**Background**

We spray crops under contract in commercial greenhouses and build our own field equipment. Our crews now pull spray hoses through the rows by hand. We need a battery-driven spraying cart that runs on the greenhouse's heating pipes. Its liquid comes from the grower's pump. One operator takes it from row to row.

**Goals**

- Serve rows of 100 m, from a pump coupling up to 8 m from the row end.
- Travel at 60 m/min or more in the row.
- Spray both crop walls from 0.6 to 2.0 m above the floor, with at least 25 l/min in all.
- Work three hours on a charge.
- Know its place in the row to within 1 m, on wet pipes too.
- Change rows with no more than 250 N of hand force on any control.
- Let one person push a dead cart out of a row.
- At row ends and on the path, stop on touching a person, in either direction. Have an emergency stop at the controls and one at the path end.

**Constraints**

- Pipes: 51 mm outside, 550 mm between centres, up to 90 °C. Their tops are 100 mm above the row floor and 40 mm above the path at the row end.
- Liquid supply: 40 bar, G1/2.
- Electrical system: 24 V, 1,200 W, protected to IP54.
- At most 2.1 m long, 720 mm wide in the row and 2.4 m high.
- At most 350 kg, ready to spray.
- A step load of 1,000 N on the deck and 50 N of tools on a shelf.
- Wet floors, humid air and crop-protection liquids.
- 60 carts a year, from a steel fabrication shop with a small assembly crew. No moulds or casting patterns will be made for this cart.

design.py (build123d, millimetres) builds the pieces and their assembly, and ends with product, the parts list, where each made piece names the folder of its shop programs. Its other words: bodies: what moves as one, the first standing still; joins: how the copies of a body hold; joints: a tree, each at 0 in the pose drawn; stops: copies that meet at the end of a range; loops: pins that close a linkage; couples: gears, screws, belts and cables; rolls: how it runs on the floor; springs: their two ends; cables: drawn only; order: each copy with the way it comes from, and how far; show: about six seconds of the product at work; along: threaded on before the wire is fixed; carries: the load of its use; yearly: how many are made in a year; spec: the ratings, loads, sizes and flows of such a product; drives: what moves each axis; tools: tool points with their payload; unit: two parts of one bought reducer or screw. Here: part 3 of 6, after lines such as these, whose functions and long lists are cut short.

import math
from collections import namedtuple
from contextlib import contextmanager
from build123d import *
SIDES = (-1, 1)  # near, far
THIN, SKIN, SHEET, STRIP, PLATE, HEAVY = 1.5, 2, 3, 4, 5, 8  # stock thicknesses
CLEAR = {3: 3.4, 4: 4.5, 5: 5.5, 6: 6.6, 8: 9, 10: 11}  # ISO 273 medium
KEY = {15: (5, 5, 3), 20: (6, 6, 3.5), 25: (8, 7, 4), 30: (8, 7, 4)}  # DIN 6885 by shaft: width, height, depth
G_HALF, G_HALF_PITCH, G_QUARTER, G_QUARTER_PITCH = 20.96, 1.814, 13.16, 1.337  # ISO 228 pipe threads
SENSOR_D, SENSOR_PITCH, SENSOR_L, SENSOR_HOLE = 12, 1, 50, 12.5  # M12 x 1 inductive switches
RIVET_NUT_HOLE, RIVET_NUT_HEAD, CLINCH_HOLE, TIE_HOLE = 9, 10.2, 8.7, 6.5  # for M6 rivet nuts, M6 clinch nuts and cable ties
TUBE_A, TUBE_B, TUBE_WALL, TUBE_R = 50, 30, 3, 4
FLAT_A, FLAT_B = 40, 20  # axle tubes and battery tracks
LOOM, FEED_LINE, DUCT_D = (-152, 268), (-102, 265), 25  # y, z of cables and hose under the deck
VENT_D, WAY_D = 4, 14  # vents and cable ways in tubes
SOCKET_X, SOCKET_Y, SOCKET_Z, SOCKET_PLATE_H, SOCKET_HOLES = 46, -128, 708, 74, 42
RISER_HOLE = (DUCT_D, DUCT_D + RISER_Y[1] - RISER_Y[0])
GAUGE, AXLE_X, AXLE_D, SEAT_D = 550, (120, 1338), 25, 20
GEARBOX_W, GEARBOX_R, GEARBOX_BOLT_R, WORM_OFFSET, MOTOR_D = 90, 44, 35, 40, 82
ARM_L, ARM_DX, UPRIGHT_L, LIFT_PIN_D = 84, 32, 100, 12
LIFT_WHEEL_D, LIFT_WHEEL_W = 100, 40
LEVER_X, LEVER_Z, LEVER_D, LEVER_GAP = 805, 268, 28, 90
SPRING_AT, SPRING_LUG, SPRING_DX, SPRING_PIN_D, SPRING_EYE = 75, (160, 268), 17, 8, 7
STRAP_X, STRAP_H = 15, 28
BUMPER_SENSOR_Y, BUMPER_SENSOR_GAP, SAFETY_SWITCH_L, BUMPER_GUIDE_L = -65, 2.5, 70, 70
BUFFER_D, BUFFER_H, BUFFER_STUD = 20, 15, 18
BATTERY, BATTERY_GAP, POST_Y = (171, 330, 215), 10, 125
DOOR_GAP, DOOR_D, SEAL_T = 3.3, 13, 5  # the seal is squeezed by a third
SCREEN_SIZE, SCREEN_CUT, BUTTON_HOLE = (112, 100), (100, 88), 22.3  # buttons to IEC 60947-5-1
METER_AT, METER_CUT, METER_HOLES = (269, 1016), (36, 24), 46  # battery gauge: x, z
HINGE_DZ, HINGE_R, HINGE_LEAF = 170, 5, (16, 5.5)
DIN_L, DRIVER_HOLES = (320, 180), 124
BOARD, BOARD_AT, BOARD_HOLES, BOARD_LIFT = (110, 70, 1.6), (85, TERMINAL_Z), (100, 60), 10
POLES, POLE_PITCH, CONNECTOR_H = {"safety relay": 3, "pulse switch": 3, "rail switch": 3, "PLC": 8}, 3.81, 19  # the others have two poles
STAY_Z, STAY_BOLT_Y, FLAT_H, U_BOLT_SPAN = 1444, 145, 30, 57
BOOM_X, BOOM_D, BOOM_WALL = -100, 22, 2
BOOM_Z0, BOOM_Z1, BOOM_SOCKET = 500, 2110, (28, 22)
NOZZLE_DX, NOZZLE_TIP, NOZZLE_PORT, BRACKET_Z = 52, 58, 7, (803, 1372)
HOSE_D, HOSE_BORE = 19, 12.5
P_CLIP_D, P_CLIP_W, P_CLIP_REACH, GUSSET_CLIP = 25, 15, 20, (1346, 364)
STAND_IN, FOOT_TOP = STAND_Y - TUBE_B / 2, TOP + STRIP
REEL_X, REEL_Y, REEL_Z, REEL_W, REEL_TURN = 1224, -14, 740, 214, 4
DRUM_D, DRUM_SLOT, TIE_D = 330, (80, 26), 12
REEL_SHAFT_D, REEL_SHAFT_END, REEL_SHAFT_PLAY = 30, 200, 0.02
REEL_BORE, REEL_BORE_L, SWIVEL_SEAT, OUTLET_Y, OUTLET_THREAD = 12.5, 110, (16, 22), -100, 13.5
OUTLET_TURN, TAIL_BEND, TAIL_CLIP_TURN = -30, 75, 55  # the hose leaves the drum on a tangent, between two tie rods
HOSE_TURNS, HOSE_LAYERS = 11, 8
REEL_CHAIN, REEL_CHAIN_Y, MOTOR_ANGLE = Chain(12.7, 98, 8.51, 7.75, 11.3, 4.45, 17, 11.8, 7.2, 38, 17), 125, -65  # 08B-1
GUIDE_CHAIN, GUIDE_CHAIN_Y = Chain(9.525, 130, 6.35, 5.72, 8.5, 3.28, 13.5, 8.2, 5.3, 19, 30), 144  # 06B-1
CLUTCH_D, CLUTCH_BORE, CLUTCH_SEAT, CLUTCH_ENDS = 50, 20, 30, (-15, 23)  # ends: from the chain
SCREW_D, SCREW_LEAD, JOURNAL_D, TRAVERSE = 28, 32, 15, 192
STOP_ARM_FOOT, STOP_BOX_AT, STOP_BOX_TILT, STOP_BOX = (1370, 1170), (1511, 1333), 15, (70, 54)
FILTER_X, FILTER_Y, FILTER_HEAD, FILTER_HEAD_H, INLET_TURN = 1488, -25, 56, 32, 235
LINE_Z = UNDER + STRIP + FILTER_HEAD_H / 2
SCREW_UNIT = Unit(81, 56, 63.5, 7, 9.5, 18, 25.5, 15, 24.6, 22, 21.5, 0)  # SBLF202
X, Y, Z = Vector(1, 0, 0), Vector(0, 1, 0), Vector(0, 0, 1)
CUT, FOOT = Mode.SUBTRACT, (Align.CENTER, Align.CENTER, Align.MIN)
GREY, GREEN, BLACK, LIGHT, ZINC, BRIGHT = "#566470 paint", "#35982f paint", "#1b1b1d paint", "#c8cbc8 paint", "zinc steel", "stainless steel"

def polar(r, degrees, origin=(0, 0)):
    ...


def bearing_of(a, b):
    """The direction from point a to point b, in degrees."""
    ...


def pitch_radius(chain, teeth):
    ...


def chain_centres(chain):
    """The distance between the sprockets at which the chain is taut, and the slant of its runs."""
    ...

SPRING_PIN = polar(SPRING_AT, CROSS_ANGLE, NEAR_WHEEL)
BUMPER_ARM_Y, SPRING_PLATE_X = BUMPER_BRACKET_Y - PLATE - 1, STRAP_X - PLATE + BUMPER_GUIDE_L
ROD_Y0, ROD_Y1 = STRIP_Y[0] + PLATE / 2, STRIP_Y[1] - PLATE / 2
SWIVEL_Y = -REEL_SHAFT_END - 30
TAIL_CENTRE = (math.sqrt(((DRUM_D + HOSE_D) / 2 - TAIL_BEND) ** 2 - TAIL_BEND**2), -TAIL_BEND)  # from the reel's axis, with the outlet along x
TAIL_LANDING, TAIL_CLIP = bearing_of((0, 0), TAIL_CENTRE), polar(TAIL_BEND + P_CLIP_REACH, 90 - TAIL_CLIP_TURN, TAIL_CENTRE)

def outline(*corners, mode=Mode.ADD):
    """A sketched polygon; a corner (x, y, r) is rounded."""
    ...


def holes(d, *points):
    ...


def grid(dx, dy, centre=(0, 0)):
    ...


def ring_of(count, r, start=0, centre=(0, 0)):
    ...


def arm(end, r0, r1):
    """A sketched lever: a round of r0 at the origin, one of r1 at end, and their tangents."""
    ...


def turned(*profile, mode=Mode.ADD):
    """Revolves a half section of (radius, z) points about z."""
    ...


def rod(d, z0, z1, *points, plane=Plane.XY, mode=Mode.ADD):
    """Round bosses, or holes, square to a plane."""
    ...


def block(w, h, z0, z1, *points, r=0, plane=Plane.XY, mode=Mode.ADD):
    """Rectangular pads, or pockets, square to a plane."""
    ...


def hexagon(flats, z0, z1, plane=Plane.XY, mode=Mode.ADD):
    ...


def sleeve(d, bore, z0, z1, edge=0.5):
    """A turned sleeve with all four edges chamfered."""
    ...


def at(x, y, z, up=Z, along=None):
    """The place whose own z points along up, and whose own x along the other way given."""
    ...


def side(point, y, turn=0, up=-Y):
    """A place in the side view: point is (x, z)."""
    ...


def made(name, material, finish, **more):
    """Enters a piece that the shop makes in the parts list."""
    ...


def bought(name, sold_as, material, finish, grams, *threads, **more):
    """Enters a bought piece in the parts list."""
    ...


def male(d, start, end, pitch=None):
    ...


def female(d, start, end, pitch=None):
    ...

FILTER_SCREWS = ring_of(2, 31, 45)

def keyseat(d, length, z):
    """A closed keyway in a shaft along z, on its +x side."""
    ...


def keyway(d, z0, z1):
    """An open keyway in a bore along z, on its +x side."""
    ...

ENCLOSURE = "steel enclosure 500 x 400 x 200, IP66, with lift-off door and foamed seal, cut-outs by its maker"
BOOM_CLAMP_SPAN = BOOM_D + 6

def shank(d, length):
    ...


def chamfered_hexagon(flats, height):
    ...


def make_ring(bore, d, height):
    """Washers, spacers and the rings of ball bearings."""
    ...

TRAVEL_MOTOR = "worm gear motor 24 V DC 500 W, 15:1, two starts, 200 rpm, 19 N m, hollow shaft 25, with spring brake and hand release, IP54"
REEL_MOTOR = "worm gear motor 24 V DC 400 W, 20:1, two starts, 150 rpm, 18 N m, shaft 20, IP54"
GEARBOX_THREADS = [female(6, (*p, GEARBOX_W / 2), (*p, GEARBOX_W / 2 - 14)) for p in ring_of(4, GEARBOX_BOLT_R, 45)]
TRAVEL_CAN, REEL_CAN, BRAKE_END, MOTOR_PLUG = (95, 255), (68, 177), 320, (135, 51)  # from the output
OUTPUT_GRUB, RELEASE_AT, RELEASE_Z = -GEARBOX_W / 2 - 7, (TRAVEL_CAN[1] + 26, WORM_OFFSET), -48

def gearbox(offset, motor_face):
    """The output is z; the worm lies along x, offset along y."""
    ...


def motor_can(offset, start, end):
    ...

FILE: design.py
@bought("Travel motor", TRAVEL_MOTOR, "steel", BLACK, 4100)
def make_travel_motor():
    return motor_can(WORM_OFFSET, *TRAVEL_CAN)


@bought("Travel brake", TRAVEL_MOTOR, "aluminium", "#55534f paint", 1000)
def make_travel_brake():
    with BuildPart() as brake:
        rod(MOTOR_D + 4, TRAVEL_CAN[1], BRAKE_END, (WORM_OFFSET, 0), plane=Plane.YZ)
        fillet(brake.edges().group_by(Axis.X)[-1], 8)
        rod(30, MOTOR_D / 2 - 6, MOTOR_D, RELEASE_AT, mode=CUT)  # brush cap
        rod(22, RELEASE_Z, 0, RELEASE_AT)
        rod(10.1, RELEASE_Z, RELEASE_Z + 16, RELEASE_AT, mode=CUT)
        rod(44, BRAKE_END - 5, BRAKE_END, (WORM_OFFSET, 0), plane=Plane.YZ, mode=CUT)
    return brake.part


@bought("Brake release", TRAVEL_MOTOR, "steel", ZINC, 40)
def make_brake_release():
    """Turned down, its cam holds the brake off: the worm runs back, so a dead cart can be pushed out of a row."""
    with BuildPart() as lever:
        with BuildSketch():
            arm((-70, 0), 10, 5)
        extrude(amount=-STRIP)
        rod(10, 0, 16)
    return lever.part


@bought("Travel output", TRAVEL_MOTOR, "steel", "bright steel", 520, female(6, (0, -19, OUTPUT_GRUB), (0, -AXLE_D / 2, OUTPUT_GRUB)))
def make_travel_output():
    with BuildPart() as output:
        sleeve(38, AXLE_D, OUTPUT_GRUB - 7, GEARBOX_W / 2 + 2)
        keyway(AXLE_D, -GEARBOX_W, GEARBOX_W)
        rod(6, 0, 20, (0, OUTPUT_GRUB), plane=Plane.XZ, mode=CUT)
    return output.part


@bought("Reel gearbox", REEL_MOTOR, "aluminium", BLACK, 2400, *GEARBOX_THREADS)
def make_reel_gearbox():
    return gearbox(-WORM_OFFSET, REEL_CAN[0])


@bought("Reel motor", REEL_MOTOR, "steel", BLACK, 2700)
def make_reel_motor():
    return motor_can(-WORM_OFFSET, *REEL_CAN)


OUTPUT_KEY = (76, 32)  # place along the shaft, length


@bought("Reel motor shaft", REEL_MOTOR, "steel", "bright steel", 950)
def make_reel_motor_shaft():
    r = CLUTCH_BORE / 2
    with BuildPart() as output:
        turned((0, -GEARBOX_W / 2), (19, -GEARBOX_W / 2), (19, GEARBOX_W / 2), (r, GEARBOX_W / 2), (r, 95), (r - 1, 96), (0, 96))
        keyseat(CLUTCH_BORE, OUTPUT_KEY[1], OUTPUT_KEY[0])
    return output.part


Sprocket = namedtuple("Sprocket", "chain teeth bore hub length grams")
SPROCKETS = {"Reel sprocket": Sprocket(REEL_CHAIN, REEL_CHAIN.n1, REEL_SHAFT_D, 55, 26, 1150),
             "Guide drive sprocket": Sprocket(GUIDE_CHAIN, GUIDE_CHAIN.n1, REEL_SHAFT_D, 46, 18, 160), "Screw sprocket": Sprocket(GUIDE_CHAIN, GUIDE_CHAIN.n2, JOURNAL_D, 36, 18, 330)}


def grub_height(wheel):
    return wheel.length / 2


def toothed_plate(chain, teeth, bore):
    """The teeth are centred on z = 0, and a gap points to +x."""
    r, seat = pitch_radius(chain, teeth), 0.51 * chain.roller
    with BuildPart() as plate:
        with BuildSketch():
            Circle(r + 0.2 * chain.pitch)
            with PolarLocations(r, teeth):
                Circle(seat, mode=CUT)
                outline(polar(seat, 115), polar(seat, -115), polar(1.2 * seat, -25, polar(seat, -115)), (2 * seat, 0), polar(1.2 * seat, 25, polar(seat, 115)), mode=CUT)
            holes(bore, (0, 0))
        extrude(amount=chain.tooth / 2, both=True)
    return plate.part


def make_sprocket(wheel):
    """The hub points to +z, and the keyway to +x."""
    t = wheel.chain.tooth / 2
    with BuildPart() as sprocket:
        add(toothed_plate(wheel.chain, wheel.teeth, wheel.bore))
        rod(wheel.hub, t, wheel.length - t)
        rod(wheel.bore, -t, wheel.length, mode=CUT)
        keyway(wheel.bore, -t, wheel.length)
        rod(6, 0, wheel.hub, (0, grub_height(wheel)), plane=Plane.XZ, mode=CUT)
    return sprocket.part


# The measuring wheel's count gives the layer, and the PLC sets the reel motor's torque for it: 80 N on the hose going out, 100 N coming
# back. The clutch slips only if the hose snags, at 43 N m on the reel. With the nut slackened the reel turns by hand.
CLUTCH, CLUTCH_GRUB = f"friction torque limiter 50, bore 20, keyway 6, set to 20 N m, with sprocket 08B-1, {REEL_CHAIN.n2} teeth", CLUTCH_ENDS[0] + 4.5


@bought("Slip clutch", CLUTCH, "steel", "blackened steel", 300, female(6, (0, -CLUTCH_D / 2, CLUTCH_GRUB), (0, -CLUTCH_BORE / 2, CLUTCH_GRUB)))
def make_slip_clutch():  # hub, linings, disc spring and nut are drawn as one, fast to the sprocket
    (back, front), r, t, seat = CLUTCH_ENDS, CLUTCH_D / 2, REEL_CHAIN.tooth / 2, CLUTCH_SEAT / 2
    with BuildPart() as clutch:
        turned((0, back), (r, back), (r, -t), (seat, -t), (seat, t), (r, t), (r, t + 7), (seat, t + 10), (seat, front), (0, front))
        hexagon(36, t + 10, front - 2)
        rod(CLUTCH_BORE, back, front, mode=CUT)
        keyway(CLUTCH_BORE, back, front)
        rod(6, 0, CLUTCH_D, (0, CLUTCH_GRUB), plane=Plane.XZ, mode=CUT)
    return clutch.part


@bought("Motor sprocket", CLUTCH, "steel C45", "steel", 160)
def make_motor_sprocket():
    return toothed_plate(REEL_CHAIN, REEL_CHAIN.n2, CLUTCH_SEAT)


for name, wheel in SPROCKETS.items():
    bought(name, f"sprocket {'08B' if wheel.chain is REEL_CHAIN else '06B'}-1, {wheel.teeth} teeth, bore {wheel.bore}, keyway {KEY[wheel.bore][0]}", "steel C45", "steel", wheel.grams,
           female(6, (0, -wheel.hub / 2, grub_height(wheel)), (0, -wheel.bore / 2, grub_height(wheel))))


def chain_pins(chain, way):
    """The pins' places, with sprocket 1 at the origin and 2 on +x; way is where +x points in the side view."""
    (c, a), r1, r2 = chain_centres(chain), pitch_radius(chain, chain.n1), pitch_radius(chain, chain.n2)
    run, wrap = polar(c, a)[0] / chain.pitch, chain.n2 * (0.5 - a / 180)
    pins = []
    for k in range(chain.links):
        s = k + (90 - a - REEL_TURN + way) * chain.n1 / 360 % 1
        if s < run:
            pins.append(polar(s * chain.pitch, -a, polar(r1, 90 - a)))
        elif s < run + wrap:
            pins.append(polar(r2, 90 - a - (s - run) * 360 / chain.n2, (c, 0)))
        elif s < 2 * run + wrap:
            pins.append(polar((run + wrap - s) * chain.pitch, a, polar(r2, a - 90, (c, 0))))
        else:
            pins.append(polar(r1, a - 90 - (s - 2 * run - wrap) * 360 / chain.n1))
    return pins


def second_sprocket_turn(chain, way):
    return way + bearing_of((chain_centres(chain)[0], 0), max(chain_pins(chain, way)))


def make_chain(chain, way):  # inner and outer plates as one band
    (c, _), r1, r2 = chain_centres(chain), pitch_radius(chain, chain.n1), pitch_radius(chain, chain.n2)
    with BuildSketch() as inside:
        arm((c, 0), r1 - chain.height / 2, r2 - chain.height / 2)
    with BuildPart() as loop:
        with BuildSketch(Plane.XY.offset(chain.inner / 2), Plane.XY.offset(-chain.outer / 2 - 1.5)):
            arm((c, 0), r1 + chain.height / 2, r2 + chain.height / 2)
            add(inside.sketch, mode=CUT)
        extrude(amount=(chain.outer - chain.inner) / 2 + 1.5)
        rod(chain.roller, -chain.inner / 2, chain.inner / 2, *chain_pins(chain, way))
    return loop.part


bought("Reel chain", f"roller chain 08B-1, simplex, {REEL_CHAIN.links} pitches", "steel", "grey steel", 870)
bought("Guide chain", f"roller chain 06B-1, simplex, {GUIDE_CHAIN.links} pitches", "steel", "grey steel", 510)
REVERSER = f"self-reversing lead screw {SCREW_D} x {SCREW_LEAD} with follower nut, stroke {TRAVERSE}"
SCREW_Y0, SCREW_Y1, SCREW_KEY = ROD_Y0 + SCREW_UNIT.height, 128.6, (138, 14)

@bought("Reversing screw", REVERSER, "stainless steel", BRIGHT, 1200)
def make_reversing_screw():  # the crossed grooves are drawn as slanted rings
    with BuildPart() as screw:
        rod(SCREW_D, -SCREW_Y1, -SCREW_Y0)
        for k in range(12):
            with Locations(Location((0, 0, (k - 5.5) * SCREW_LEAD / 2 - REEL_Y), (20 * (-1) ** k, 0, 0))):
                Box(2 * SCREW_D, 2 * SCREW_D, 4, mode=CUT)
        rod(SCREW_D - 7, -SCREW_Y1, -SCREW_Y0)
        rod(JOURNAL_D, -STAND_IN - PLATE - SCREW_UNIT.height, STAND_IN - SHEET)
        keyseat(JOURNAL_D, SCREW_KEY[1], -SCREW_KEY[0])
    return screw.part


@bought("Follower nut", REVERSER, "bronze", "bronze", 260, *[female(6, (x, 0, 0), (x, 0, 10)) for x in (-28, 28)])
def make_follower_nut():
    with BuildPart() as nut:
        with BuildSketch():
            for s in SIDES:
                arm((s * 28, 0), 22, 8)
            holes(6, *ring_of(2, 28))
        extrude(amount=10)
        rod(42, 0, 28)
        rod(SCREW_D + 0.2, 0, 28, mode=CUT)
    return nut.part


@bought("Lift wheel", "solid wheel 100 x 40, bore 12, plain bearing, nylon, 200 kg, with hub spacers", "pa6", "white plastic", 260)
def make_lift_wheel():
    r, w, hub = LIFT_WHEEL_D / 2, LIFT_WHEEL_W / 2, ARM_DX - PLATE / 2 - 0.5
    half = [(r, w, 6), (r - 10, w), (r - 12, 8), (18, 8), (15, hub), (LIFT_PIN_D / 2 + 0.1, hub)]
    with BuildPart() as wheel:
        turned(*half, *[(a, -z, *rest) for a, z, *rest in reversed(half)])
    return wheel.part


Spring, SPRING_HOOKS = namedtuple("Spring", "wire d coils free fitted"), (-5, 2.3)  # the hooks lie round the pin and in the eye
LIFT_SPRING = Spring(2, 22, 56, 152, math.dist(SPRING_PIN, SPRING_LUG) - sum(SPRING_HOOKS))  # close-wound, with 10 N of initial tension: 42 N each hold the raised gear, which needs 26
BUMPER_SPRING = Spring(2, 18, 12, 76, SPRING_PLATE_X - STRAP_X)  # 36 N as fitted; the overhanging bar needs 17


@made("Lift spring", "spring steel", ZINC)
def make_lift_spring():  # its coils are drawn as a tube
    wire, d, _, _, length = LIFT_SPRING
    r = (d - wire) / 2
    with BuildPart() as spring:
        with BuildSketch(Plane.XY.offset(r)):
            with Locations((r, 0)):
                Circle(wire / 2)
        revolve(axis=Axis((0, 0, r), Y), revolution_arc=250)
        mirror(about=Plane.XY.offset(length / 2))
        rod(d, 2 * r - wire, length - 2 * r + wire)
        rod(d - 2 * wire, 2 * r + wire, length - 2 * r - wire, mode=CUT)
        rod(2 * wire, r, length - r, mode=CUT)
        rod(d + 1, 0, length, mode=Mode.INTERSECT)
    return spring.part


@made("Bumper spring", "spring steel", ZINC)
def make_bumper_spring():
    return make_ring(BUMPER_SPRING.d - 2 * BUMPER_SPRING.wire, BUMPER_SPRING.d, BUMPER_SPRING.fitted)


SOFT_GRIP = 0.5
GROMMETS = {"Bearer grommet": (DUCT_D, TUBE_B), "Plate grommet": (DUCT_D, HEAVY), "Post grommet": (WAY_D, 7)}  # hole, length


def make_grommet(hole, length):
    r = hole / 2
    with BuildPart() as grommet:
        turned((r - 1, 2), (r + 3, 2, 1), (r + 3, 0), (r + SOFT_GRIP / 2, 0), (r + SOFT_GRIP / 2, -length), (r - 1, -length))
    return grommet.part


for name, (hole, length) in GROMMETS.items():
    bought(name, f"push-in cable grommet for a {hole} mm hole, {length} long", "rubber EPDM", "black rubber", round(hole * (length + 7) / 220, 1))


@bought("Kerb grommet", "oblong cable grommet for a 25 x 45 mm hole", "rubber EPDM", "black rubber", 2)
def make_kerb_grommet():
    with BuildPart() as grommet:
        for grow, z0, z1, mode in ((6, 0, 2, Mode.ADD), (SOFT_GRIP, -SHEET, 0, Mode.ADD), (-2, -SHEET, 2, CUT)):
            block(*[size + grow for size in RISER_HOLE], z0, z1, r=6 + grow / 2, mode=mode)
    return grommet.part


@bought("Drum grommet", "grommet strip for 2 mm sheet, 210 long", "rubber EPDM", "black rubber", 3)
def make_drum_grommet():  # lines the notch that the hose leaves by
    r, notch = (DRUM_D - SKIN) / 2, REEL_Y - OUTLET_Y
    with BuildPart() as grommet:
        for grow, thickness, mode in ((3, SKIN + 1.6, Mode.ADD), (3, SKIN, CUT), (0, SKIN, Mode.ADD), (-2, 2 * SKIN, CUT)):
            with BuildSketch(Plane.XZ.rotated((0, 0, math.degrees(grow / r)))):
                with Locations((r, notch)):
                    Rectangle(thickness, DRUM_SLOT[1] + 2 * grow)
            revolve(axis=-Axis.Z, revolution_arc=math.degrees((DRUM_SLOT[0] + 2 * grow) / r), mode=mode)
    return grommet.part


CABLE_TIES = {"Leg cable tie": (23, 38, 12.5), "Post cable tie": (8.4, 17.4, 4.3)}  # the bundle's width and height, and its distance from the tube


def make_cable_tie(width, height, lift):
    peg, catch = TIE_HOLE / 2 - 0.15, -TUBE_WALL - 0.2
    with BuildPart() as tie:
        turned((0, 0), (peg, 0), (peg, catch), (peg + 0.6, catch), (peg - 1, catch - 5), (0, catch - 5))
        block(2, 2 * TIE_HOLE, catch - 5, 0, mode=CUT)
        block(10, 8, 0, lift - 0.3)
        block(width + 2.6, height + 2.6, -2.4, 2.4, (0, lift + height / 2), r=5.3, plane=Plane.XZ)
        block(width, height, -2.4, 2.4, (0, lift + height / 2), r=4, plane=Plane.XZ, mode=CUT)
    return tie.part


for name, foot in zip(CABLE_TIES, ("stand-off", "short")):
    bought(name, f"push-mount tie, strap 4.8, {foot} arrowhead foot for a 6.5 mm hole", "pa6", "black plastic", 2)


@bought("Loop tie", "cable tie 100 x 2.5", "pa6", "black plastic", 0.3)
def make_loop_tie():
    with BuildPart() as tie:
        block(19.2, 10.2, -1.25, 1.25, r=5)
        block(4.5, 5, -2.2, 2.2, (0, 7))
        block(17.2, 8.2, -2.2, 2.2, r=4, mode=CUT)
    return tie.part


@bought("Bumper buffer", "rubber buffer mount 20 x 15 with steel end plates, one stud M6 x 18", "rubber NBR", "black rubber", 16, male(6, 0, -BUFFER_STUD))
def make_bumper_buffer():
    with BuildPart() as buffer:
        rod(BUFFER_D, 0, BUFFER_H)
        shank(6, BUFFER_STUD)
    return buffer.part


@bought("Bar plug", "tube end plug for tube 40 x 20 x 3", "TPE", "black plastic", 5)
def make_bar_plug():
    with BuildPart() as plug:
        block(FLAT_A, FLAT_B, 0, 3, r=TUBE_R)
        block(FLAT_A - 2 * TUBE_WALL + SOFT_GRIP, FLAT_B - 2 * TUBE_WALL + SOFT_GRIP, -12, 0, r=1)
        block(FLAT_A - 10, FLAT_B - 10, -12, 0, mode=CUT)
    return plug.part


@bought("Handle plug", "tube end plug for round tube 28 x 3", "TPE", "black plastic", 3.5)
def make_handle_plug():
    r = (LEVER_D + SOFT_GRIP) / 2 - TUBE_WALL
    with BuildPart() as plug:
        turned((0, 3), (LEVER_D / 2, 3, 2), (LEVER_D / 2, 0), (r, 0), (r, -12), (9, -12), (9, 0), (0, 0))
    return plug.part


# ---------------------------------------------------------------- liquid

HOSE = "spray hose 1/2 inch, 19 outside, 80 bar"
REEL_HOSE = f"{HOSE}, 120 m, full, with loose screw-on end with union nut G1/2 and double nipple G1/2, 100 bar"  # the end goes on after the fairlead
HOSE_SEAT, FERRULE_END, ELBOW_RISE, ELBOW_R = 18, 45, 60, 24
PACK_R = DRUM_D / 2 + HOSE_D / 2 + (HOSE_LAYERS - 1) * HOSE_D * math.cos(math.radians(30))


def ferrule():
    """The sleeve and nipple that squeeze the hose, along z."""
    with BuildPart() as grip:
        turned((5, 8), (10, 8), (12, 11), (12, FERRULE_END), (HOSE_D / 2, FERRULE_END), (HOSE_D / 2, HOSE_SEAT), (HOSE_BORE / 2, HOSE_SEAT), (HOSE_BORE / 2, FERRULE_END - 4), (5, FERRULE_END - 4))
    return grip.part


def hose_end(thread, depth):
    with BuildPart() as fitting:
        chamfered_hexagon(24, 8)
        shank(thread, depth)
        rod(8.5, -depth, 8, mode=CUT)
        add(ferrule())
    return fitting.part


@bought("Hose end", "screw-on hose fitting DN12 with union nut, R1/2 male, 100 bar", "stainless steel", BRIGHT, 95, male(G_HALF, 0, -12, G_HALF_PITCH))
def make_hose_end():
    return hose_end(G_HALF, 12)


@bought("Drum hose end", "screw-on hose fitting DN12 with union nut, R1/4 male, 100 bar", "stainless steel", BRIGHT, 80, male(G_QUARTER, 0, -9, G_QUARTER_PITCH))
def make_drum_hose_end():
    return hose_end(G_QUARTER, 9)


def pipe(path, d, bore):
    with BuildSketch(Plane(path @ 0, z_dir=path % 0)) as section:
        Circle(d / 2)
        Circle(bore / 2, mode=CUT)
    sweep(section.sketch, path)


ELBOW_MOUTH = at(ELBOW_R, 0, ELBOW_RISE, X)


@bought("Hose elbow", "screw-on hose fitting DN12 with union nut, 90 degrees, R1/2 male, 100 bar", "stainless steel", BRIGHT, 170, male(G_HALF, 0, -10, G_HALF_PITCH))
def make_hose_elbow():
    with BuildLine() as path:
        FilletPolyline((0, 0, 16), (0, 0, ELBOW_RISE), (ELBOW_R + 8, 0, ELBOW_RISE), radius=ELBOW_R)
    with BuildPart() as elbow:
        chamfered_hexagon(22, 16)
        shank(G_HALF, 10)
        rod(10, -10, 16, mode=CUT)
        pipe(path.wire(), 15, 10)
        add(ELBOW_MOUTH * ferrule())
    return elbow.part


SWIVEL = "angle swivel joint G1/2, brass, FKM seals, 100 bar"
SWIVEL_PORT, SWIVEL_BORE, SWIVEL_TILT = 19, 12, 12


@bought("Swivel spindle", SWIVEL, "brass", "brass", 74, male(G_HALF, 0, -12, G_HALF_PITCH))
def make_swivel_spindle():
    with BuildPart() as spindle:
        chamfered_hexagon(27, 9)
        shank(G_HALF, 12)
        rod(18, 9, 18)
        rod(SWIVEL_BORE, -12, 18, mode=CUT)
    return spindle.part


@bought("Swivel body", SWIVEL, "brass", "brass", 190, female(G_HALF, (SWIVEL_PORT, 0, 0), (SWIVEL_PORT - 11, 0, 0), G_HALF_PITCH))
def make_swivel_body():
    with BuildPart() as body:
        turned((0, -21), (15, -21), (15, 14, 3), (10, 14), (10, 19, 2), (0, 19))
        rod(27, 0, SWIVEL_PORT, plane=Plane.YZ)
        rod(18.04, -21, -12, mode=CUT)
        rod(SWIVEL_BORE, -12, 7, mode=CUT)
        rod(11, 0, SWIVEL_PORT, plane=Plane.YZ, mode=CUT)
        rod(G_HALF, SWIVEL_PORT - 11, SWIVEL_PORT, plane=Plane.YZ, mode=CUT)
    return body.part


FILTER = "pressure filter G1/2, 60 bar, 80 mesh, with flushing tap"
FILTER_FACE, FILTER_TOP, TAP_Z = FILTER_HEAD / 2, FILTER_HEAD_H / 2, -82


@bought("Filter", FILTER, "brass", "#2a2724 paint", 1000, female(G_HALF, FILTER_TOP, FILTER_TOP - 11, G_HALF_PITCH), female(G_HALF, (-FILTER_FACE, 0, 0), (13 - FILTER_FACE, 0, 0), G_HALF_PITCH),
        female(G_QUARTER, (0, -FILTER_FACE, 0), (0, 12 - FILTER_FACE, 0), G_QUARTER_PITCH), *[female(5, (*p, -FILTER_TOP), (*p, 12 - FILTER_TOP)) for p in FILTER_SCREWS])
def make_filter():
    with BuildPart() as body:
        block(FILTER_HEAD, FILTER_HEAD, -FILTER_TOP, FILTER_TOP, r=4)
        turned((0, -FILTER_TOP), (22, -FILTER_TOP), (22, -70, 8), (9, -70), (9, TAP_Z - 14), (0, TAP_Z - 14))
        rod(36, -62, -FILTER_TOP, mode=CUT)
        rod(14, -FILTER_TOP, FILTER_TOP, mode=CUT)
        rod(G_HALF, FILTER_TOP - 11, FILTER_TOP, mode=CUT)
        rod(9, -FILTER_FACE, 0, plane=Plane.YZ, mode=CUT)
        rod(G_HALF, -FILTER_FACE, 13 - FILTER_FACE, plane=Plane.YZ, mode=CUT)
        rod(4, 0, FILTER_FACE, plane=Plane.XZ, mode=CUT)
        rod(G_QUARTER, FILTER_FACE - 12, FILTER_FACE, plane=Plane.XZ, mode=CUT)
        rod(5, -FILTER_TOP, 12 - FILTER_TOP, *FILTER_SCREWS, mode=CUT)
        block(6, 6, 0, 20, (0, TAP_Z), plane=Plane.YZ)  # the tap's stem
    return body.part


@bought("Filter tap handle", FILTER, "aluminium", "#b3202c paint", 12)
def make_filter_tap_handle():
    with BuildPart() as handle:
        rod(12, 9, 36)
        block(46, 7, 28, 46, r=3)
        block(6, 6, 9, 20, mode=CUT)
    return handle.part


@bought("Pressure gauge", "pressure gauge 50, 0 to 60 bar, G1/4 below", "steel", BRIGHT, 110, male(G_QUARTER, 0, -10, G_QUARTER_PITCH))
def make_pressure_gauge():
    with BuildPart() as gauge:
        hexagon(14, 0, 20)
        shank(G_QUARTER, 10)
        rod(50, -10, 16, (0, 42), plane=Plane.YZ)
        rod(45, 14, 16, (0, 42), plane=Plane.YZ, mode=CUT)
    return gauge.part


VALVE_L, COIL_TOP = 62, 62


@bought("Spray valve", "solenoid valve 2/2, G1/2, 24 V DC 14 W, 60 bar, FKM, closed at rest, IP54", "brass", "brass", 620, male(G_HALF, 0, -12, G_HALF_PITCH), female(G_HALF, VALVE_L, VALVE_L - 13, G_HALF_PITCH))
def make_spray_valve():
    with BuildPart() as valve:
        block(28, 30, 0, VALVE_L, r=5)
        shank(G_HALF, 12)
        rod(18, 0, 24, (0, VALVE_L / 2), plane=Plane.YZ)
        block(32, 36, 22, COIL_TOP, (0, VALVE_L / 2), r=5, plane=Plane.YZ)
        rod(10, -12, VALVE_L, mode=CUT)
        rod(G_HALF, VALVE_L - 13, VALVE_L, mode=CUT)
    return valve.part


SWIVEL_PLACE = side((REEL_X, REEL_Z), SWIVEL_Y, 180 - SWIVEL_TILT)
ELBOWS = [SWIVEL_PLACE * at(SWIVEL_PORT, 0, 0, X), Location((FILTER_X, FILTER_Y, LINE_Z + FILTER_TOP), INLET_TURN)]
FEED_ENDS = [at(FILTER_X - FILTER_FACE - VALVE_L, FILTER_Y, LINE_Z, -X), at(BOOM_X, 0, BOOM_Z0 - BOOM_SOCKET[1], -Z)]


def point_on(place, *own):
    return (place * Pos(*own)).position


@bought("Hose clip", "rubber-lined P-clip DIN 3016 for 19 mm hose, 15 wide, M6", "stainless steel", BRIGHT, 14)
def make_hose_clip():
    """The foot lies on z = 0, round the screw; the hose runs along y."""
    middle = (P_CLIP_REACH, P_CLIP_D / 2)
    with BuildPart() as clip:
        block(P_CLIP_REACH + 8, P_CLIP_W, 0, SKIN, (P_CLIP_REACH / 2 - 4, 0))
        rod(P_CLIP_D - 1, -P_CLIP_W / 2, P_CLIP_W / 2, middle, plane=Plane.XZ)
        rod(HOSE_D, -P_CLIP_W, P_CLIP_W, middle, plane=Plane.XZ, mode=CUT)
        rod(CLEAR[6], 0, SKIN, mode=CUT)
    return clip.part


STAND_CLIP = side(GUSSET_CLIP, STRIP - STAND_IN, -90, Y)


@bought("Swivel hose", f"{HOSE}, 0.65 m", "rubber NBR", "black rubber", 170)
def make_swivel_hose():  # the clip on the gusset holds it 12 mm clear of the reel's rim
    (a, b), (f, e) = [[point_on(elbow * ELBOW_MOUTH, 0, 0, z) for z in (HOSE_SEAT, FERRULE_END + 2)] for elbow in ELBOWS]
    c, d = [point_on(STAND_CLIP, P_CLIP_REACH, 0, P_CLIP_D / 2) + X * s * P_CLIP_W / 2 for s in SIDES]
    with BuildLine() as path:
        Line(a, b)
        Spline(b, (1128, -222, 610), (1146, -204, 515), (1192, -182, 424), (1256, -155, 360), c, d, e, tangents=((b - a).normalized(), (f - e).normalized()), tangent_scalars=(1, 1))
        Line(e, f)
    with BuildPart() as hose:
        pipe(path.wire(), HOSE_D, HOSE_BORE)
    return hose.part


@bought("Boom hose", f"{HOSE}, 1.7 m", "rubber NBR", "black rubber", 430)
def make_boom_hose():
    a, b = [point_on(end, 0, 0, HOSE_SEAT) for end in FEED_ENDS]
    with BuildLine() as path:
        FilletPolyline(a, (1320, FILTER_Y, LINE_Z), (1235, *FEED_LINE), (-45, *FEED_LINE), (BOOM_X, 0, 370), b, radius=60)
    with BuildPart() as hose:
        pipe(path.wire(), HOSE_D, HOSE_BORE)
    return hose.part


@bought("Wound hose", REEL_HOSE, "rubber NBR", "black rubber", 44400)
def make_wound_hose():  # the layers are drawn as one body
    step = (REEL_W - 2 - HOSE_D) / (HOSE_TURNS - 1)
    with BuildPart() as pack:
        with BuildSketch(Plane.XZ):
            outline((DRUM_D / 2, 0.5 - REEL_W / 2), (PACK_R, 0.5 - REEL_W / 2), (PACK_R, REEL_W / 2 - 0.5), (DRUM_D / 2, REEL_W / 2 - 0.5))
            with Locations((PACK_R, 0)), GridLocations(0, step, 1, HOSE_TURNS):
                Circle(HOSE_D / 2)
        revolve(axis=Axis.Z)
    return pack.part


@bought("Hose tail", REEL_HOSE, "rubber NBR", "black rubber", 50)
def make_hose_tail():
    with BuildLine() as path:
        straight = Line((REEL_SHAFT_D / 2 + HOSE_SEAT, 0), (TAIL_CENTRE[0], 0))
        JernArc(straight @ 1, X, TAIL_BEND, TAIL_LANDING - 75)
    with BuildPart() as hose:
        pipe(path.wire(), HOSE_D, HOSE_BORE)
        Cylinder(DRUM_D / 2, 2 * HOSE_D, mode=Mode.INTERSECT)
    return hose.part


CAP_START, CAP_END, DRIP_END, DRIP_THREAD, CLIP_SCREW_Y = 16, 38, 20, 18, -20
CAP_THREAD, TIP_SEAT, TIP_FLANGE, TIP_D, GASKET_T = 26.44, 30, (23.5, 2), 19, 2  # G3/4
NOZZLE_AXES, CLIP_SCREW = [at(s * NOZZLE_DX, 0, 0, Y * s) for s in SIDES], at(6, CLIP_SCREW_Y, 0, X)
NOZZLE_BODY, ANTI_DRIP = "double nozzle body with hinged clip for 22 mm pipe, FKM seals, 40 bar", "anti-drip cap with FKM diaphragm, M18 x 1.5, opens at 0.7 bar, 40 bar"


@bought("Nozzle body", NOZZLE_BODY, "pa6", "black plastic", 90,
        *[male(DRIP_THREAD, (s * NOZZLE_DX, -s * DRIP_END, 0), (s * NOZZLE_DX, -s * (DRIP_END + 10), 0), 1.5) for s in SIDES],
        *[male(CAP_THREAD, (s * NOZZLE_DX, s * CAP_START, 0), (s * NOZZLE_DX, s * TIP_SEAT, 0), G_HALF_PITCH) for s in SIDES], female(3, (0, CLIP_SCREW_Y, 0), (-6, CLIP_SCREW_Y, 0)))
def make_nozzle_body():
    with BuildPart() as branch:
        turned((0, -DRIP_END - 10), (DRIP_THREAD / 2, -DRIP_END - 10), (DRIP_THREAD / 2, -DRIP_END), (12, -DRIP_END), (12, CAP_START), (CAP_THREAD / 2, CAP_START), (CAP_THREAD / 2, TIP_SEAT), (0, TIP_SEAT))
    with BuildPart() as passage:
        rod(NOZZLE_PORT + 2, -10, TIP_SEAT)
    with BuildPart() as body:
        Cylinder(BOOM_D / 2 + 5, 26)
        block(12, 50, -8, 8, r=2)  # the clip's lugs
        rod(20, -NOZZLE_DX, NOZZLE_DX, plane=Plane.YZ)
        for s in SIDES:
            hexagon(22, s * 22, s * 31, Plane.YZ)
        with Locations(*NOZZLE_AXES):
            add(branch.part)
            add(passage.part, mode=CUT)
        Cylinder(BOOM_D / 2, 26, mode=CUT)
        rod(NOZZLE_PORT, -NOZZLE_DX, NOZZLE_DX, plane=Plane.YZ, mode=CUT)
        rod(3, -12, 0, plane=Plane(CLIP_SCREW), mode=CUT)
    return body.part


bought("Nozzle clip screw", NOZZLE_BODY, "stainless steel", BRIGHT, 0.7, male(3, 0, -12))
bought("Nozzle gasket", "flat gasket 23.5 x 9 x 2.3 for a G3/4 nozzle cap, FKM", "rubber FKM", "black rubber", 1.5)


@bought("Nozzle tip", "flanged flat spray nozzle tip, 80 degrees, size 03, ceramic orifice, 40 bar", "acetal", "#a8322c plastic", 6)
def make_nozzle_tip():  # twelve give 32 l/min at 15 bar, which 40 bar leave after the hose
    """Its flats hold the fan upright while the cap is tightened."""
    length, r, rim, neck = NOZZLE_TIP - TIP_SEAT - GASKET_T, NOZZLE_PORT / 2, TIP_FLANGE[0] / 2, TIP_D / 2
    with BuildPart() as tip:
        turned((r, 0), (rim, 0), (rim, TIP_FLANGE[1]), (neck, TIP_FLANGE[1]), (neck, 14), (5, length), (0.55, length), (0.55, length - 3), (r, length - 8))
        block(1.2, 14, length - 2, length, mode=CUT)
        block(4, TIP_D, 9, length, *ring_of(2, 10), mode=CUT)
    return tip.part


@bought("Nozzle cap", "ribbed nozzle cap G3/4, 40 bar", "pa6", "black plastic", 9, female(CAP_THREAD, CAP_START, TIP_SEAT + GASKET_T, G_HALF_PITCH))
def make_nozzle_cap():
    thread, hole, lip = CAP_THREAD / 2, TIP_D / 2 + 0.2, TIP_SEAT + GASKET_T + TIP_FLANGE[1]
    with BuildPart() as cap:
        turned((thread, CAP_START), (16, CAP_START), (16, lip), (13.5, CAP_END), (hole, CAP_END), (hole, lip), (thread, lip))
        rod(3, CAP_START, lip - 2, *ring_of(8, 15.6))
    return cap.part


@bought("Anti-drip cap", ANTI_DRIP, "pa6", "white plastic", 13, female(DRIP_THREAD, 0, 11, 1.5))
def make_anti_drip_cap():
    with BuildPart() as cap:
        turned((DRIP_THREAD / 2, 0), (15, 0), (15, 26, 3), (8, 26), (8, 20), (0, 20), (0, 11), (DRIP_THREAD / 2, 11))
    return cap.part


@bought("Anti-drip plug", ANTI_DRIP, "acetal", "#9a4a32 plastic", 1.5)
def make_anti_drip_plug():  # seats the diaphragm's spring
    with BuildPart() as plug:
        turned((0, 20), (8, 20), (8, 27, 1), (5, 27), (5, 25), (0, 25))
    return plug.part


def make_u_bolt(span, depth, radius, tail):
    """The legs point to +z and end tail above z = 0; the bow's middle line lies depth below it."""
    with BuildLine() as path:
        FilletPolyline((-span / 2, 0, tail), (-span / 2, 0, -depth), (span / 2, 0, -depth), (span / 2, 0, tail), radius=radius)
    with BuildPart() as bolt:
        with BuildSketch(Plane((-span / 2, 0, tail))):
            Circle(3)
        sweep(path=path.wire())
    return bolt.part


POST_U_BOLT, BOOM_U_BOLT = (U_BOLT_SPAN, TUBE_B + 3, 7, 14), (BOOM_CLAMP_SPAN, BOOM_D + 3, BOOM_CLAMP_SPAN / 2 - 0.1, 14)
for name, sold_as, size, grams in (("Post U-bolt", "square U-bolt M6 for 50 x 30 tube", POST_U_BOLT, 32), ("Boom U-bolt", "round U-bolt M6 for 22 mm pipe", BOOM_U_BOLT, 21)):
    bought(name, sold_as, "steel", ZINC, grams, *[male(6, (s * size[0] / 2, 0, 0), (s * size[0] / 2, 0, size[3])) for s in SIDES])


# ---------------------------------------------------------------- electrics

POST_H = 18


@bought("Battery", "lead-acid traction battery 12 V 110 Ah", "pp", "dark grey plastic", 32000)
def make_battery():
    with BuildPart() as battery:
        block(*BATTERY[:2], 0, BATTERY[2], r=8)
        rod(17, BATTERY[2], BATTERY[2] + POST_H, *ring_of(2, POST_Y, 90))
    return battery.part


@bought("Main fuse", "battery terminal clip with fuse 63 A 32 V", "pa6", "red plastic", 60)
def make_main_fuse():
    with BuildPart() as fuse:
        block(28, 48, 0, 26, (0, 10), r=4)
        rod(17, 0, POST_H, mode=CUT)
    return fuse.part


@bought("Battery terminal", "battery terminal clip for a 17 mm post, 10 mm2", "brass", "brass", 50)
def make_battery_terminal():
    with BuildPart() as terminal:
        with BuildSketch():
            arm((18, 0), 13, 7)
            holes(17, (0, 0))
        extrude(amount=14)
    return terminal.part


@bought("Cable gland", "cable gland M16 x 1.5, cable 4.5 to 10 mm, nylon, IP68", "pa6", "light grey plastic", 8, male(16, 0, -8, 1.5))
def make_cable_gland():
    with BuildPart() as gland:
        chamfered_hexagon(20, 5)
        shank(16, 8)
        turned((0, 5), (9, 5), (9, 22, 3), (0, 22))
        hexagon(19, 7, 15)
        rod(10, -8, 22, mode=CUT)
    return gland.part


bought("Gland nut", "locknut M16 x 1.5 for a cable gland, nylon", "pa6", "light grey plastic", 1.5, female(16, 0, 5, 1.5))
SOCKET_L, SOCKET_BACK, PLUG_L = 32, 28, 125


@bought("Battery socket", "panel inlet 24 V DC 80 A, 2 recessed pins, violet, with lid, rear cover and cord grip, IP54", "pa6", "#6f5fc0 plastic", 130)
def make_battery_socket():
    with BuildPart() as socket:
        block(55, 55, 0, 5, r=6)
        rod(48, 5, SOCKET_L)
        rod(34, -16, 0)
        hexagon(27, -SOCKET_BACK, -16)
        block(22, 16, 14, 26, (0, 29), r=3)
        rod(52, 0, 7, (0, 26), plane=Plane((0, 40, 18), X, (0, -1, -0.14)))  # the lid, held open by the plug
        rod(38, 6, SOCKET_L, mode=CUT)
        rod(CLEAR[4], 0, 5, *grid(SOCKET_HOLES, SOCKET_HOLES), mode=CUT)
    return socket.part


@bought("Battery plug", "cable connector 24 V DC 80 A, 2 finger-safe sleeves, with cord grip, IP54", "pa6", "#dedad6 plastic", 150)
def make_battery_plug():  # the live half has the sleeves
    with BuildPart() as plug:
        turned((0, 6), (19, 6), (19, SOCKET_L), (25, SOCKET_L), (23, 92), (21, 94), (24, 96), (23, PLUG_L - 10), (15, PLUG_L), (10, PLUG_L), (10, PLUG_L - 6), (0, PLUG_L - 6))
    return plug.part


def make_switch(length):
    with BuildPart() as switch:
        Cylinder(SENSOR_D / 2, length, align=FOOT)
        chamfer(switch.edges().filter_by(GeomType.CIRCLE), 0.6)
    return switch.part


bought("Proximity switch", "inductive proximity switch M12 x 1, 24 V, PNP, 8 mm, IP67", "brass", "nickel", 30, male(SENSOR_D, 0, SENSOR_L, SENSOR_PITCH))
bought("Safety switch", "fail-safe inductive switch M12 x 1, 24 V, two tested outputs, on from 0.5 to 4 mm, PL d, IP67", "brass", "nickel", 60, male(SENSOR_D, 0, SAFETY_SWITCH_L, SENSOR_PITCH))
TOUCH_PANEL = "touch panel 3.8 inch, 24 V 5 W, IP65, with clip frame"


@bought("Touch panel", TOUCH_PANEL, "abs", "#9c9e9c plastic", 260)
def make_touch_panel():
    with BuildPart() as panel:
        block(*SCREEN_SIZE, 0, 13, r=4)
        chamfer(panel.edges().group_by(Axis.Z)[-1], 2)
        block(86, 76, 11, 13, mode=CUT)
        block(SCREEN_CUT[0] - 0.6, SCREEN_CUT[1] - 0.6, -34, 0, r=2)
    return panel.part


@bought("Touch screen", TOUCH_PANEL, "glass", "#6d706e plastic", 20)
def make_touch_screen():
    with BuildPart() as screen:
        block(85, 75, 11, 12)
    return screen.part


@bought("Touch panel frame", TOUCH_PANEL, "abs", "black plastic", 20)
def make_touch_panel_frame():
    with BuildPart() as frame:
        block(*SCREEN_SIZE, -THIN - 8, -THIN, r=4)
        block(SCREEN_CUT[0] - 0.6, SCREEN_CUT[1] - 0.6, -THIN - 8, -THIN, r=2, mode=CUT)
    return frame.part


DOOR_STOP, TWIN_BUTTON = "emergency stop switch for a 22 mm hole, latching mushroom button 40, 2 NC, IP54", "twin push button 22 mm, start and stop, 1 NO + 1 NC, IP54"


@bought("Stop button body", DOOR_STOP, "zinc", "chrome", 40, male(22, 0, -13, 1.5))
def make_stop_button_body():
    with BuildPart() as body:
        turned((0, -13), (11, -13), (11, 0), (14.75, 0), (14.75, 11, 1.2), (9, 11), (9, 18), (0, 18))
    return body.part


@bought("Stop button head", DOOR_STOP, "pa6", "#d8342c plastic", 14)
def make_stop_button_head():
    with BuildPart() as head:
        turned((0, 18), (12, 18), (20, 30), (20, 40, 5), (0, 41))
    return head.part


@bought("Stop legend plate", "legend plate for a 22 mm emergency stop button, yellow", "pvc", "#d2a715 plastic", 3)
def make_stop_legend_plate():
    with BuildPart() as plate:
        block(50, 50, 0, 1, r=4)
        rod(BUTTON_HOLE, 0, 1, mode=CUT)
    return plate.part


@bought("Stop button contacts", DOOR_STOP, "pa6", "grey plastic", 32, female(22, 0, 8, 1.5))
@bought("Twin button contacts", TWIN_BUTTON, "pa6", "grey plastic", 32, female(22, 0, 8, 1.5))
def make_button_contacts():
    with BuildPart() as contacts:
        rod(30, 0, 16)
        block(20, 38, 16, 44, r=1)
        rod(22, 0, 13, mode=CUT)
    return contacts.part


@bought("Twin button body", TWIN_BUTTON, "pa6", "#8f9492 plastic", 22, male(22, 0, -13, 1.5))
def make_twin_button_body():
    with BuildPart() as body:
        block(30, 52, 0, 10, r=11)
        rod(22, -13, 0)
    return body.part


def make_button_key(height):
    with BuildPart() as key:
        block(22, 20, 10, 10 + height, r=7)
    return key.part


bought("Start key", TWIN_BUTTON, "pa6", "#17745a plastic", 2)
bought("Stop key", TWIN_BUTTON, "pa6", "#d8343c plastic", 3)
LOCK, LOCK_DEPTH = "quarter-turn cam lock, double bit, cam 40", DOOR_D + DOOR_GAP + THIN


@bought("Lock housing", LOCK, "zinc", "#d0d2d0 paint", 55, male(22, 0, -LOCK_DEPTH, 1.5))
def make_lock_housing():
    with BuildPart() as housing:
        block(30, 36, 0, 7, r=3)
        rod(22, -LOCK_DEPTH, 0)
        rod(14.1, -LOCK_DEPTH, 7, mode=CUT)
    return housing.part


@bought("Lock cam", LOCK, "zinc", "dark grey steel", 40)
def make_lock_cam():
    with BuildPart() as cam:
        with BuildSketch(Plane.XY.offset(-LOCK_DEPTH - STRIP)):
            arm((-32, 0), 11, 10)
        extrude(amount=STRIP)
        chamfer(cam.edges().group_by(Axis.Z)[-1], 7, 3, reference=cam.faces().sort_by(Axis.Z)[-1])  # the ramp that draws the door in
        rod(14, -LOCK_DEPTH, 2)
        rod(5, 2, 7)
        block(2, 10, 2, 7)
    return cam.part


bought("Lock nut M22", "panel nut M22 x 1.5", "zinc", ZINC, 9, female(22, 0, 5, 1.5))


def hinge_half(s):
    rod(2 * HINGE_R, 0, s * 25)
    block(*HINGE_LEAF, 0, s * 25, (s * HINGE_LEAF[0] / 2, -HINGE_LEAF[1] / 2))


@bought("Hinge pin half", ENCLOSURE, "mild steel", LIGHT, 24)
def make_hinge_pin_half():
    with BuildPart() as half:
        hinge_half(-1)
        rod(5, 0, 16)
    return half.part


@bought("Hinge eye half", ENCLOSURE, "mild steel", LIGHT, 19)
def make_hinge_eye_half():
    with BuildPart() as half:
        hinge_half(1)
        rod(5.2, 0, 18, mode=CUT)
    return half.part


@bought("Battery gauge", "battery gauge 24 V, panel type, IP54", "abs", "black plastic", 40)
def make_battery_gauge():
    with BuildPart() as gauge:
        with BuildSketch():
            outline((-29, 0, 5), (-18, -16, 4), (18, -16, 4), (29, 0, 5), (18, 16, 4), (-18, 16, 4))
            holes(CLEAR[3], *ring_of(2, METER_HOLES / 2))
        extrude(amount=3)
        block(METER_CUT[0] - 0.6, METER_CUT[1] - 0.6, -40, 0, r=2)
        block(28, 14, 2, 3, mode=CUT)
    return gauge.part


def make_din_rail(length):  # EN 60715, 35 x 7.5
    half = [(13.5, 0), (13.5, 6.5), (17.5, 6.5), (17.5, 7.5), (12.5, 7.5), (12.5, 1)]
    with BuildPart() as rail:
        with BuildSketch(Plane.YZ):
            outline(*half, *[(-y, z) for y, z in reversed(half)])
        extrude(amount=length / 2, both=True)
        rod(CLEAR[4], 0, 1, *ring_of(2, length / 2 - 8), mode=CUT)
    return rail.part


Module = namedtuple("Module", "rail y width height depth poles sold_as finish grams")
MODULES = {
    "PLC": Module(0, -90, 100, 90, 70, 12, "PLC 24 V DC, 12 inputs, 8 outputs, 2 analogue outputs, clip for DIN rail", "dark grey plastic", 380),
    "Stabiliser": Module(0, -10, 40, 90, 100, 4, "DC/DC converter 18-36 V to 24 V 100 W, clip for DIN rail", "grey plastic", 400),
    "Fuse block": Module(0, 45, 54, 80, 65, 3, "fuse holder, 3 poles, with fuses 32 A, 25 A and 6 A, clip for DIN rail", "white plastic", 190),
    "Contactor": Module(0, 112, 55, 80, 95, 3, "contactor 80 A DC with mirror contact, coil 24 V 5 W, clip for DIN rail", "light grey plastic", 620),
    "Terminal row": Module(1, -15, 118, 50, 45, 14, "row of 14 terminal blocks, 16 and 2.5 mm2, one with a 1 A fuse, clip for DIN rail", "grey plastic", 210),
    "Safety relay": Module(1, 60, 22.5, 84, 114, 3, "safety relay 24 V 3 W, 3 two-channel inputs, monitored reset, 3 NO 6 A, clip for DIN rail", "#d8b818 plastic", 190),
}


def make_module(module):
    with BuildPart() as case:
        block(module.width, module.height, 2, 0.6 * module.depth)
        block(module.width, module.height / 2, 2, module.depth)
        block(module.width, 35, 6.5, 7.5, mode=CUT)  # the clip round the rail's lips
        block(module.width, 32, 2, 6.5, mode=CUT)
        rod(4.5, 0.6 * module.depth - 4, module.depth, *[((k + 0.5) * module.width / module.poles - module.width / 2, s * 0.38 * module.height) for k in range(module.poles) for s in SIDES], mode=CUT)
    return case.part


for name, module in MODULES.items():
    bought(name, module.sold_as, "pa6", module.finish, module.grams)
for name, length in zip(("Long DIN rail", "Short DIN rail"), DIN_L):
    bought(name, f"DIN rail 35 x 7.5, {length} long", "steel", ZINC, round(0.35 * length))
DRIVER = (110, 110, 44)


@bought("Motor controller", "four-quadrant DC motor controller 24 V, 35 A, 70 A peak, speed or torque mode, with precharge and enable input", "aluminium", "black anodised aluminium", 480)
def make_motor_controller():
    with BuildPart() as case:
        block(DRIVER_HOLES + 12, DRIVER[1], 0, 4, r=4)
        block(*DRIVER[:2], 4, DRIVER[2], r=4)
        block(4, 80, DRIVER[2] - 8, DRIVER[2], *[(x, 15) for x in range(-40, 41, 10)], mode=CUT)
        rod(CLEAR[4], 0, 4, *ring_of(2, DRIVER_HOLES / 2), mode=CUT)
    return case.part


def make_board_connector(poles):
    with BuildPart() as connector:
        block(poles * POLE_PITCH + 1.4, 7.2, 0, 9)
        block(poles * POLE_PITCH + 0.8, 11, 9, CONNECTOR_H)
        rod(2.8, 4, 6, *[((k - (poles - 1) / 2) * POLE_PITCH, 14) for k in range(poles)], plane=Plane.XZ, mode=CUT)
    return connector.part


for poles in (2, 3, 8):
    bought(f"Board connector {poles}-pole", f"keyed upright header with screw plug, {poles} poles, pitch {POLE_PITCH}, 8 A", "pa6", "green plastic", 1.3 * poles)


@bought("Board standoff", "circuit board pillar M3 x 10 with stud, brass", "brass", "brass", 2, male(3, 0, -6), female(3, BOARD_LIFT, BOARD_LIFT - 6))
def make_board_standoff():
    with BuildPart() as standoff:
        hexagon(5.5, 0, BOARD_LIFT)
        shank(3, 6)
        rod(3, BOARD_LIFT - 6, BOARD_LIFT, mode=CUT)
    return standoff.part


STATION, STATION_SPLIT = "emergency stop station 70 x 70, 40 mm head, 2 NC, IP54", 29


@bought("Stop box", STATION, "pc", "#c6c8c6 plastic", 80, *[female(4, (x, 0, 0), (x, 0, 13)) for x in (-27, 27)])
def make_stop_box():
    with BuildPart() as box:
        block(STOP_BOX[0], STOP_BOX[0], 0, STATION_SPLIT, r=6)
        rod(13, -STOP_BOX[0] / 2 - 14, 0, (0, 14), plane=Plane.YZ)  # cable gland
        rod(4, 0, 13, *ring_of(2, 27), mode=CUT)
    return box.part


@bought("Stop box lid", STATION, "pc", "#35393c plastic", 50)
def make_stop_box_lid():
    with BuildPart() as lid:
        block(STOP_BOX[0], STOP_BOX[0], STATION_SPLIT, STOP_BOX[1], r=6)
        fillet(lid.edges().group_by(Axis.Z)[-1], 3)
    return lid.part


@bought("Stop box collar", STATION, "pa6", "#e0c81c plastic", 12)
def make_stop_box_collar():
    with BuildPart() as collar:
        turned((0, 0), (15, 0), (13.5, 8), (14.5, 24), (0, 24))
    return collar.part


@bought("Stop box head", STATION, "pa6", "#c8282c plastic", 12)
def make_stop_box_head():
    with BuildPart() as head:
        turned((0, 24), (15, 24), (16, 33), (20, 35), (20, 39, 2), (0, 41))
    return head.part


# ---------------------------------------------------------------- where each copy goes, in the order of assembly

# Screws without a lock nut, set screws too, are set with medium thread locker; pipe threads with locking sealant.
PLACES, BODIES, JOINS, ORDER = {}, {"frame": []}, [], []
BENCH, BODY = [ORDER], ["frame"]
FLIP, SIDE_NAMES = Rot(180, 0, 0), {-1: "near", 1: "far"}
STANDARD = {"Hex bolt": "ISO4017", "Cap screw": "ISO4762", "Button screw": "ISO7380", "Set screw": "ISO4026", "Lock nut": "ISO10511", "Jam nut": "ISO4032"}


def up_of(place):
    return Plane(place).z_dir


def rounded(vector):
    return [round(v, 5) for v in vector]


def copy_of(piece, place, body=None):
    PLACES.setdefault(piece, []).append(place)
    name = f"{piece}-{len(PLACES[piece])}"
    BODIES.setdefault(body or BODY[-1], []).append(name)
    return name


def step(names, way=None, travel=60, **how):
    BENCH[-1].append({"put": list(names), **(how or ({"from": rounded(way), "travel": travel} if BENCH[-1] else {}))})


def fit(piece, place, way=None, travel=60, body=None, weld=(), **how):
    """One copy, which comes in from way (else along its own z) and is welded to the copies given."""
    name = copy_of(piece, place, body)
    step([name], up_of(place) if way is None else way, travel, **how)
    return join("weld", name, *weld)


def fit_all(piece, places, travel=40, body=None, sense=1, via=()):
    """Copies that come in along their own z, after the moves via; those that point the same way share a step."""
    names, ways = [copy_of(piece, place, body) for place in places], [tuple(rounded(up_of(place) * sense)) for place in places]
    for way in dict.fromkeys(ways):
        step([name for name, own in zip(names, ways) if own == way], way, travel, **({"path": [rounded(Vector(way) * travel), *via]} if via else {}))
    return names


def fit_unit(parts, way, travel=60, **how):
    """The parts of one bought unit: (piece, place) or (piece, place, body)."""
    names = [copy_of(*part) for part in parts]
    step(names, way, travel, **how)
    return names


def join(kind, name, *others):
    JOINS.extend([name, other, kind] for other in others)
    return name


@contextmanager
def group(name, way=Z, travel=200, body=None, **how):
    """What is built aside and then goes in as one."""
    BENCH.append([])
    BODY.append(body or BODY[-1])
    yield
    BODY.pop()
    steps = BENCH.pop()
    first = not BENCH[-1]
    BENCH[-1].append({"group": name, "steps": steps})
    BENCH[-1].append({"put": [f"@{name}"], **({} if first else how or {"from": rounded(way), "travel": travel})})


def on(place, points, z=0, flip=False):
    """Places on a piece's own plane z, facing its +z, or its -z if flipped."""
    return [place * Pos(x, y, z) * (FLIP if flip else Pos()) for x, y in points]
